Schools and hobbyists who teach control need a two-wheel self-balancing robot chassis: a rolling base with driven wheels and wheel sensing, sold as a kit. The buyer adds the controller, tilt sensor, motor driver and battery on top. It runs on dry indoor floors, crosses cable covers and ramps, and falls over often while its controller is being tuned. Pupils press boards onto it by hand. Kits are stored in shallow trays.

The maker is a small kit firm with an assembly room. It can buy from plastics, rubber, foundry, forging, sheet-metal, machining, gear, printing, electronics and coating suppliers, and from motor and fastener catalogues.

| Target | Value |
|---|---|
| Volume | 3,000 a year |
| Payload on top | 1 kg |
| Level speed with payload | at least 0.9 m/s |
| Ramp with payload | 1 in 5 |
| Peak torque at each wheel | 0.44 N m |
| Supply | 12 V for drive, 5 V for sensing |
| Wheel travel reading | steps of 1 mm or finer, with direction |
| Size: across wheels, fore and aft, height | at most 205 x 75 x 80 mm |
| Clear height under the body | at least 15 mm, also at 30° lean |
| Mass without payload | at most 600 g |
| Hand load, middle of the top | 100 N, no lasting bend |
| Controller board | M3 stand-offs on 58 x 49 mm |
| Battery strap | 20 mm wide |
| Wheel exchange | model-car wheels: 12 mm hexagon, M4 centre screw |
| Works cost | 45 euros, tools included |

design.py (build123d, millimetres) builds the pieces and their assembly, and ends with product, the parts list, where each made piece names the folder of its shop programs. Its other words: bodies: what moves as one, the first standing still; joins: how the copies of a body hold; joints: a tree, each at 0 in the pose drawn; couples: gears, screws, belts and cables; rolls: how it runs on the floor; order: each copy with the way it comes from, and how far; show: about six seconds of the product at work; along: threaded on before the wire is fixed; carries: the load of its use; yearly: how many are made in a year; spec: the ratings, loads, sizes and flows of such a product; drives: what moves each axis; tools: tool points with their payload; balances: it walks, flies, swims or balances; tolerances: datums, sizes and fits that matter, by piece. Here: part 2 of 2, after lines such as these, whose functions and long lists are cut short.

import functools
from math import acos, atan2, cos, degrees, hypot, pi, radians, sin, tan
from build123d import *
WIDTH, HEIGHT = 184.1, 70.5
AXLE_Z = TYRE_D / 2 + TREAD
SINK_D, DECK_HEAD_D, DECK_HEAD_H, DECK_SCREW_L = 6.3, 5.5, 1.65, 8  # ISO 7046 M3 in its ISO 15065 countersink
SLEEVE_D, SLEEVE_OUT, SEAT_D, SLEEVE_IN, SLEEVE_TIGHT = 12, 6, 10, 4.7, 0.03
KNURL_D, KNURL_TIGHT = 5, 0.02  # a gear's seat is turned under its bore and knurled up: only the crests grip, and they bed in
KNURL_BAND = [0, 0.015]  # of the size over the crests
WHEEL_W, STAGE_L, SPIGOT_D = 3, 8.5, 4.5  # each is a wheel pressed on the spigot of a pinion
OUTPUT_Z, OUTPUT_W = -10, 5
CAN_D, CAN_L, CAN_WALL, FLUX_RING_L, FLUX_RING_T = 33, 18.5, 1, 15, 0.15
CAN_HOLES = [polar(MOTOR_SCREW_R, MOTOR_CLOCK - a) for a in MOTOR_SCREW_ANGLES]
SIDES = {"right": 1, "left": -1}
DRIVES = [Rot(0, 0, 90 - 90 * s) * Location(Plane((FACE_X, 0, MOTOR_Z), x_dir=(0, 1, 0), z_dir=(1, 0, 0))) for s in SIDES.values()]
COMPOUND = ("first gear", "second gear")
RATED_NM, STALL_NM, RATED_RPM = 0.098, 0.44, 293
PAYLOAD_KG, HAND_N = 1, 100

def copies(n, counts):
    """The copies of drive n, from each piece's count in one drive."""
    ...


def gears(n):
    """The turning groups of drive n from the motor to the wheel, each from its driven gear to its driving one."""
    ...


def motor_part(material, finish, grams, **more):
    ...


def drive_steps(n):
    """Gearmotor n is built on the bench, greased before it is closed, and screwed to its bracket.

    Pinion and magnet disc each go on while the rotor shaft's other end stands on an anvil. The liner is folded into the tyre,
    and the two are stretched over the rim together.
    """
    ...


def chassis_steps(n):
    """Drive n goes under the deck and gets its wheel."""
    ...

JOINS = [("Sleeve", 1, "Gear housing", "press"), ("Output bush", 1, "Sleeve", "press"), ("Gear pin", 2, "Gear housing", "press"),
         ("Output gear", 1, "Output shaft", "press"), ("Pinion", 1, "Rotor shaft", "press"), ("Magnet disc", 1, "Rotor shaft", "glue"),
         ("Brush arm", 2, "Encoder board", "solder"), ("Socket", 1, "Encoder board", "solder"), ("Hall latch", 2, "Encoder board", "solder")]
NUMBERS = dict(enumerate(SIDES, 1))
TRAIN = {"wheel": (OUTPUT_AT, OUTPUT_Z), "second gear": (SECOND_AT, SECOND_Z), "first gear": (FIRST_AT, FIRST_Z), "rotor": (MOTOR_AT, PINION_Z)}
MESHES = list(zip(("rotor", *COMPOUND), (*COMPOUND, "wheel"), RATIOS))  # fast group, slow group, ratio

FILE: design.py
# Electrics. The kit has no supply, driver or switch: they are the buyer's, and each drive ends at its own six-way socket.
#   Motor rail    12 V, 0.36 A rated and 3.2 A stalled a side, from one H-bridge each: socket 1 and 6, board copper, tags, brush arms, commutator.
#                 The socket bears 3 A for good, eight times the rated current; it, the winding and the gears bear a stall for moments only.
#                 Such gearmotors have no fuse: the driver limits reversals to the stall current and cuts out after a fall.
#   Encoder rail  5 V, 10 mA a side, from the controller: socket 2 (+) and 5 (-), to both Hall latches and their pull-ups.
#   Signals       A and B on socket 3 and 4, to one quadrature input a side. A south pole sets a latch and a north pole resets it:
#                 13 pulses a rotor turn and 390 a wheel turn, A and B a quarter of a pulse apart.
#   The two six-core leads are packed loose and aren't drawn: the buyer plugs them in and takes them up through the deck's middle slot.
product = {
    "name": "Two-wheel self-balancing robot chassis",
    "yearly": 3000,
    "pieces": {
        "Deck": {"folder": "deck", "material": "aluminium 6061-T6", "finish": "black anodised"},
        "Bracket": {"folder": "bracket", "material": "mild steel S235", "finish": "black paint"},
        "Gear housing": {"folder": "gear_housing", "material": "zinc", "finish": "zinc"},
        "Rear plate": {"folder": "rear_plate", "material": "zinc", "finish": "zinc"},
        "Pinion": {"folder": "pinion", "material": "brass C360", "finish": "brass"},
        "Stage pinion": {"folder": "stage_pinion", "material": "alloy steel 42CrMo4", "finish": "steel"},
        "First wheel": {"folder": "first_wheel", "material": "sintered steel", "finish": "steel"},
        "Second wheel": {"folder": "second_wheel", "material": "sintered steel", "finish": "steel"},
        "Output gear": {"folder": "output_gear", "material": "sintered steel", "finish": "steel"},
        "Output shaft": {"folder": "output_shaft", "material": "steel C45", "finish": "steel"},
        "Sleeve": {"folder": "sleeve", "material": "free-cutting steel 11SMnPb30", "finish": "nickel"},
        "Encoder board": {"folder": "encoder_board", "material": "FR4", "finish": "#1f6b45 plastic"},
        "Coupling": {"folder": "coupling", "material": "free-cutting steel 11SMnPb30", "finish": "nickel"},
        "Rim": {"folder": "rim", "material": "ABS", "finish": "#3fc6e8 paint"},  # metallised under a blue lacquer
        "Tyre": {"folder": "tyre", "material": "rubber NR", "finish": "black rubber"},
        "Liner": {"folder": "liner", "material": "foam", "finish": "dark grey foam"},
        "Motor can": motor_part("steel", "zinc steel", 22, threads=[
            {"male": False, "d": 2.5, "pitch": 0.45, "from": [x, y, 0], "to": [x, y, 2 * CAN_WALL]} for x, y in CAN_HOLES]),
        "End cap": motor_part("PA6-GF30", "black plastic", 2.1),
        "Rotor bush": motor_part("sintered bronze", "bronze", 0.3),
        "Field magnet": motor_part("ferrite", "dark grey plastic", 6.3),
        "Brush arm": motor_part("phosphor bronze", "copper", 0.13),
        "Carbon brush": motor_part("carbon", "black plastic", 0.03),
        "Rotor shaft": motor_part("hardened shaft steel", "steel", 0.9),
        "Rotor core": motor_part("electrical steel M400-50A", "steel", 12.5),
        "Core insulator": motor_part("PA6", "white plastic", 0.17),
        "Rotor coil": motor_part("copper", "copper", 2.1),
        "Commutator hub": motor_part("PA6-GF30", "white plastic", 0.14),
        "Commutator bar": motor_part("copper", "copper", 0.07),
        "Socket": {"bought": "JST XH socket S6B-XH-A-1, 6 ways, 3 A", "material": "PA6", "finish": "white plastic", "grams": 0.8},  # PA66
        "Hall latch": {"bought": "bipolar Hall latch SS460S, 5 V 5 mA, on at +3 mT and off at -3 mT, TO-92S", "finish": "black plastic", "grams": 0.1},
        "Magnet disc": {"bought": "encoder magnet disc 14 mm, bonded ferrite, 13 pole pairs", "material": "ferrite", "finish": "#4a4648 plastic", "grams": 2.5},
        # Steel threads and those in zinc get medium thread locker; the wheel screw has a nylon patch, as locker cracks ABS. Neither is drawn
        "Deck screw": {"bought": "countersunk cross-recess screw ISO 7046 M3x8", "material": "steel", "finish": "blackened steel", "grams": 0.5,
                       "threads": [{"male": True, "d": 3, "pitch": 0.5, "from": [0, 0, -DECK_HEAD_H], "to": [0, 0, -DECK_SCREW_L]}]},
        "Deck nut": {"bought": "ISO4032 M3", "finish": "blackened steel"},
        "Motor screw": {"bought": "ISO7045 M3x5", "finish": "nickel"},
        "Housing screw": {"bought": "ISO7045 M2x18"},
        "Plate screw": {"bought": "ISO7045 M2.5x4"},  # the motor takes 2 mm of screw; more would reach its coils
        "Wheel screw": {"bought": "ISO7045 M4x6", "finish": "nickel"},
        "Set screw": {"bought": "ISO4026 M3x3"},
        "Gear pin": {"bought": "hardened dowel pin ISO 8734 2.5x20 m6", "material": "bearing steel 100Cr6", "finish": "steel", "grams": 0.77},
        "Output bush": {"bought": "oil-filled sintered bronze bush 6x8x10", "material": "sintered bronze", "finish": "bronze", "grams": 1.4},
        "Clip": {"bought": "DIN6799 5"},
        "Shim": {"bought": "shim washer DIN 988 6x12x0.2", "material": "spring steel", "finish": "steel", "grams": 0.13},
    },
    "tolerances": {
        "Output shaft": {"features": [{"at": [(KNURL_D + KNURL_TIGHT) / 2, 0, OUTPUT_Z + OUTPUT_W / 2], "size": KNURL_BAND}]},
        "Stage pinion": {"features": [{"at": [(SPIGOT_D + KNURL_TIGHT) / 2, 0, WHEEL_W / 2], "size": KNURL_BAND}]},
        "Sleeve": {"features": [{"at": [(SEAT_D + SLEEVE_TIGHT) / 2, 0, -SLEEVE_IN / 2], "size": "js7"}]},
    },
    "bodies": {"frame": ["Deck-1"], **{f"{side} {name}": group for n, side in NUMBERS.items() for name, group in gears(n).items()}},
    "joins": [*[[*gears(n)[name], "press"] for n in NUMBERS for name in COMPOUND],
              *[[copy, f"{other}-{n}", how] for n in NUMBERS for name, count, other, how in JOINS for copy in copies(n, {name: count})]],
    "joints": [{"name": f"{side} {body}", "type": "hinge", "on": "frame", "moves": f"{side} {body}", "at": list((DRIVES[n - 1] * Pos(*at, z)).position), "axis": [1, 0, 0]}
               for n, side in NUMBERS.items() for body, (at, z) in TRAIN.items()],
    "couples": [{"follows": f"{side} {fast}", "drive": f"{side} {slow}", "ratio": -ratio, "between": [gears(n)[fast][-1], gears(n)[slow][0]]}
                for n, side in NUMBERS.items() for fast, slow, ratio in reversed(MESHES)],
    "drives": [{"joint": f"{side} wheel", "by": [f"Motor can-{n}", f"Rotor shaft-{n}"], "rated": RATED_NM, "peak": STALL_NM, "speed": RATED_RPM * 6, "brake": False}
               for n, side in NUMBERS.items()],
    "rolls": {"along": [0, -1, 0], "wheels": [[f"{side} wheel", f"Tyre-{n}"] for n, side in NUMBERS.items()]},
    "balances": True,  # once the buyer's controller and tilt sensor are fitted; without them it tips onto the deck's edge
    "tools": [{"on": "Deck-1", "at": [0, 0, HEIGHT], "payload_kg": PAYLOAD_KG}],
    "carries": [{"on": ["Deck-1"], "newtons": 10 * PAYLOAD_KG}],
    "order": [*[step for n in NUMBERS for step in drive_steps(n)], {"put": ["Deck-1"]}, *[step for n in NUMBERS for step in chassis_steps(n)]],
    "show": [{"move": {"roll": to}, "seconds": seconds} for to, seconds in ((-20, 0.5), (260, 1.8), (225, 0.5), (245, 0.5), (-35, 1.8), (10, 0.5), (0, 0.4))],
    "spec": {"size": [WIDTH, 2 * AXLE_Z, HEIGHT], "volts": 12,
             "loads": [*[{"joint": f"{side} wheel", "newton_metres": STALL_NM} for side in SIDES],
                       {"on": "Deck-1", "newtons": HAND_N, "way": [0, 0, -1], "at": [0, 0, HEIGHT]}],
             "grams": 500},
}
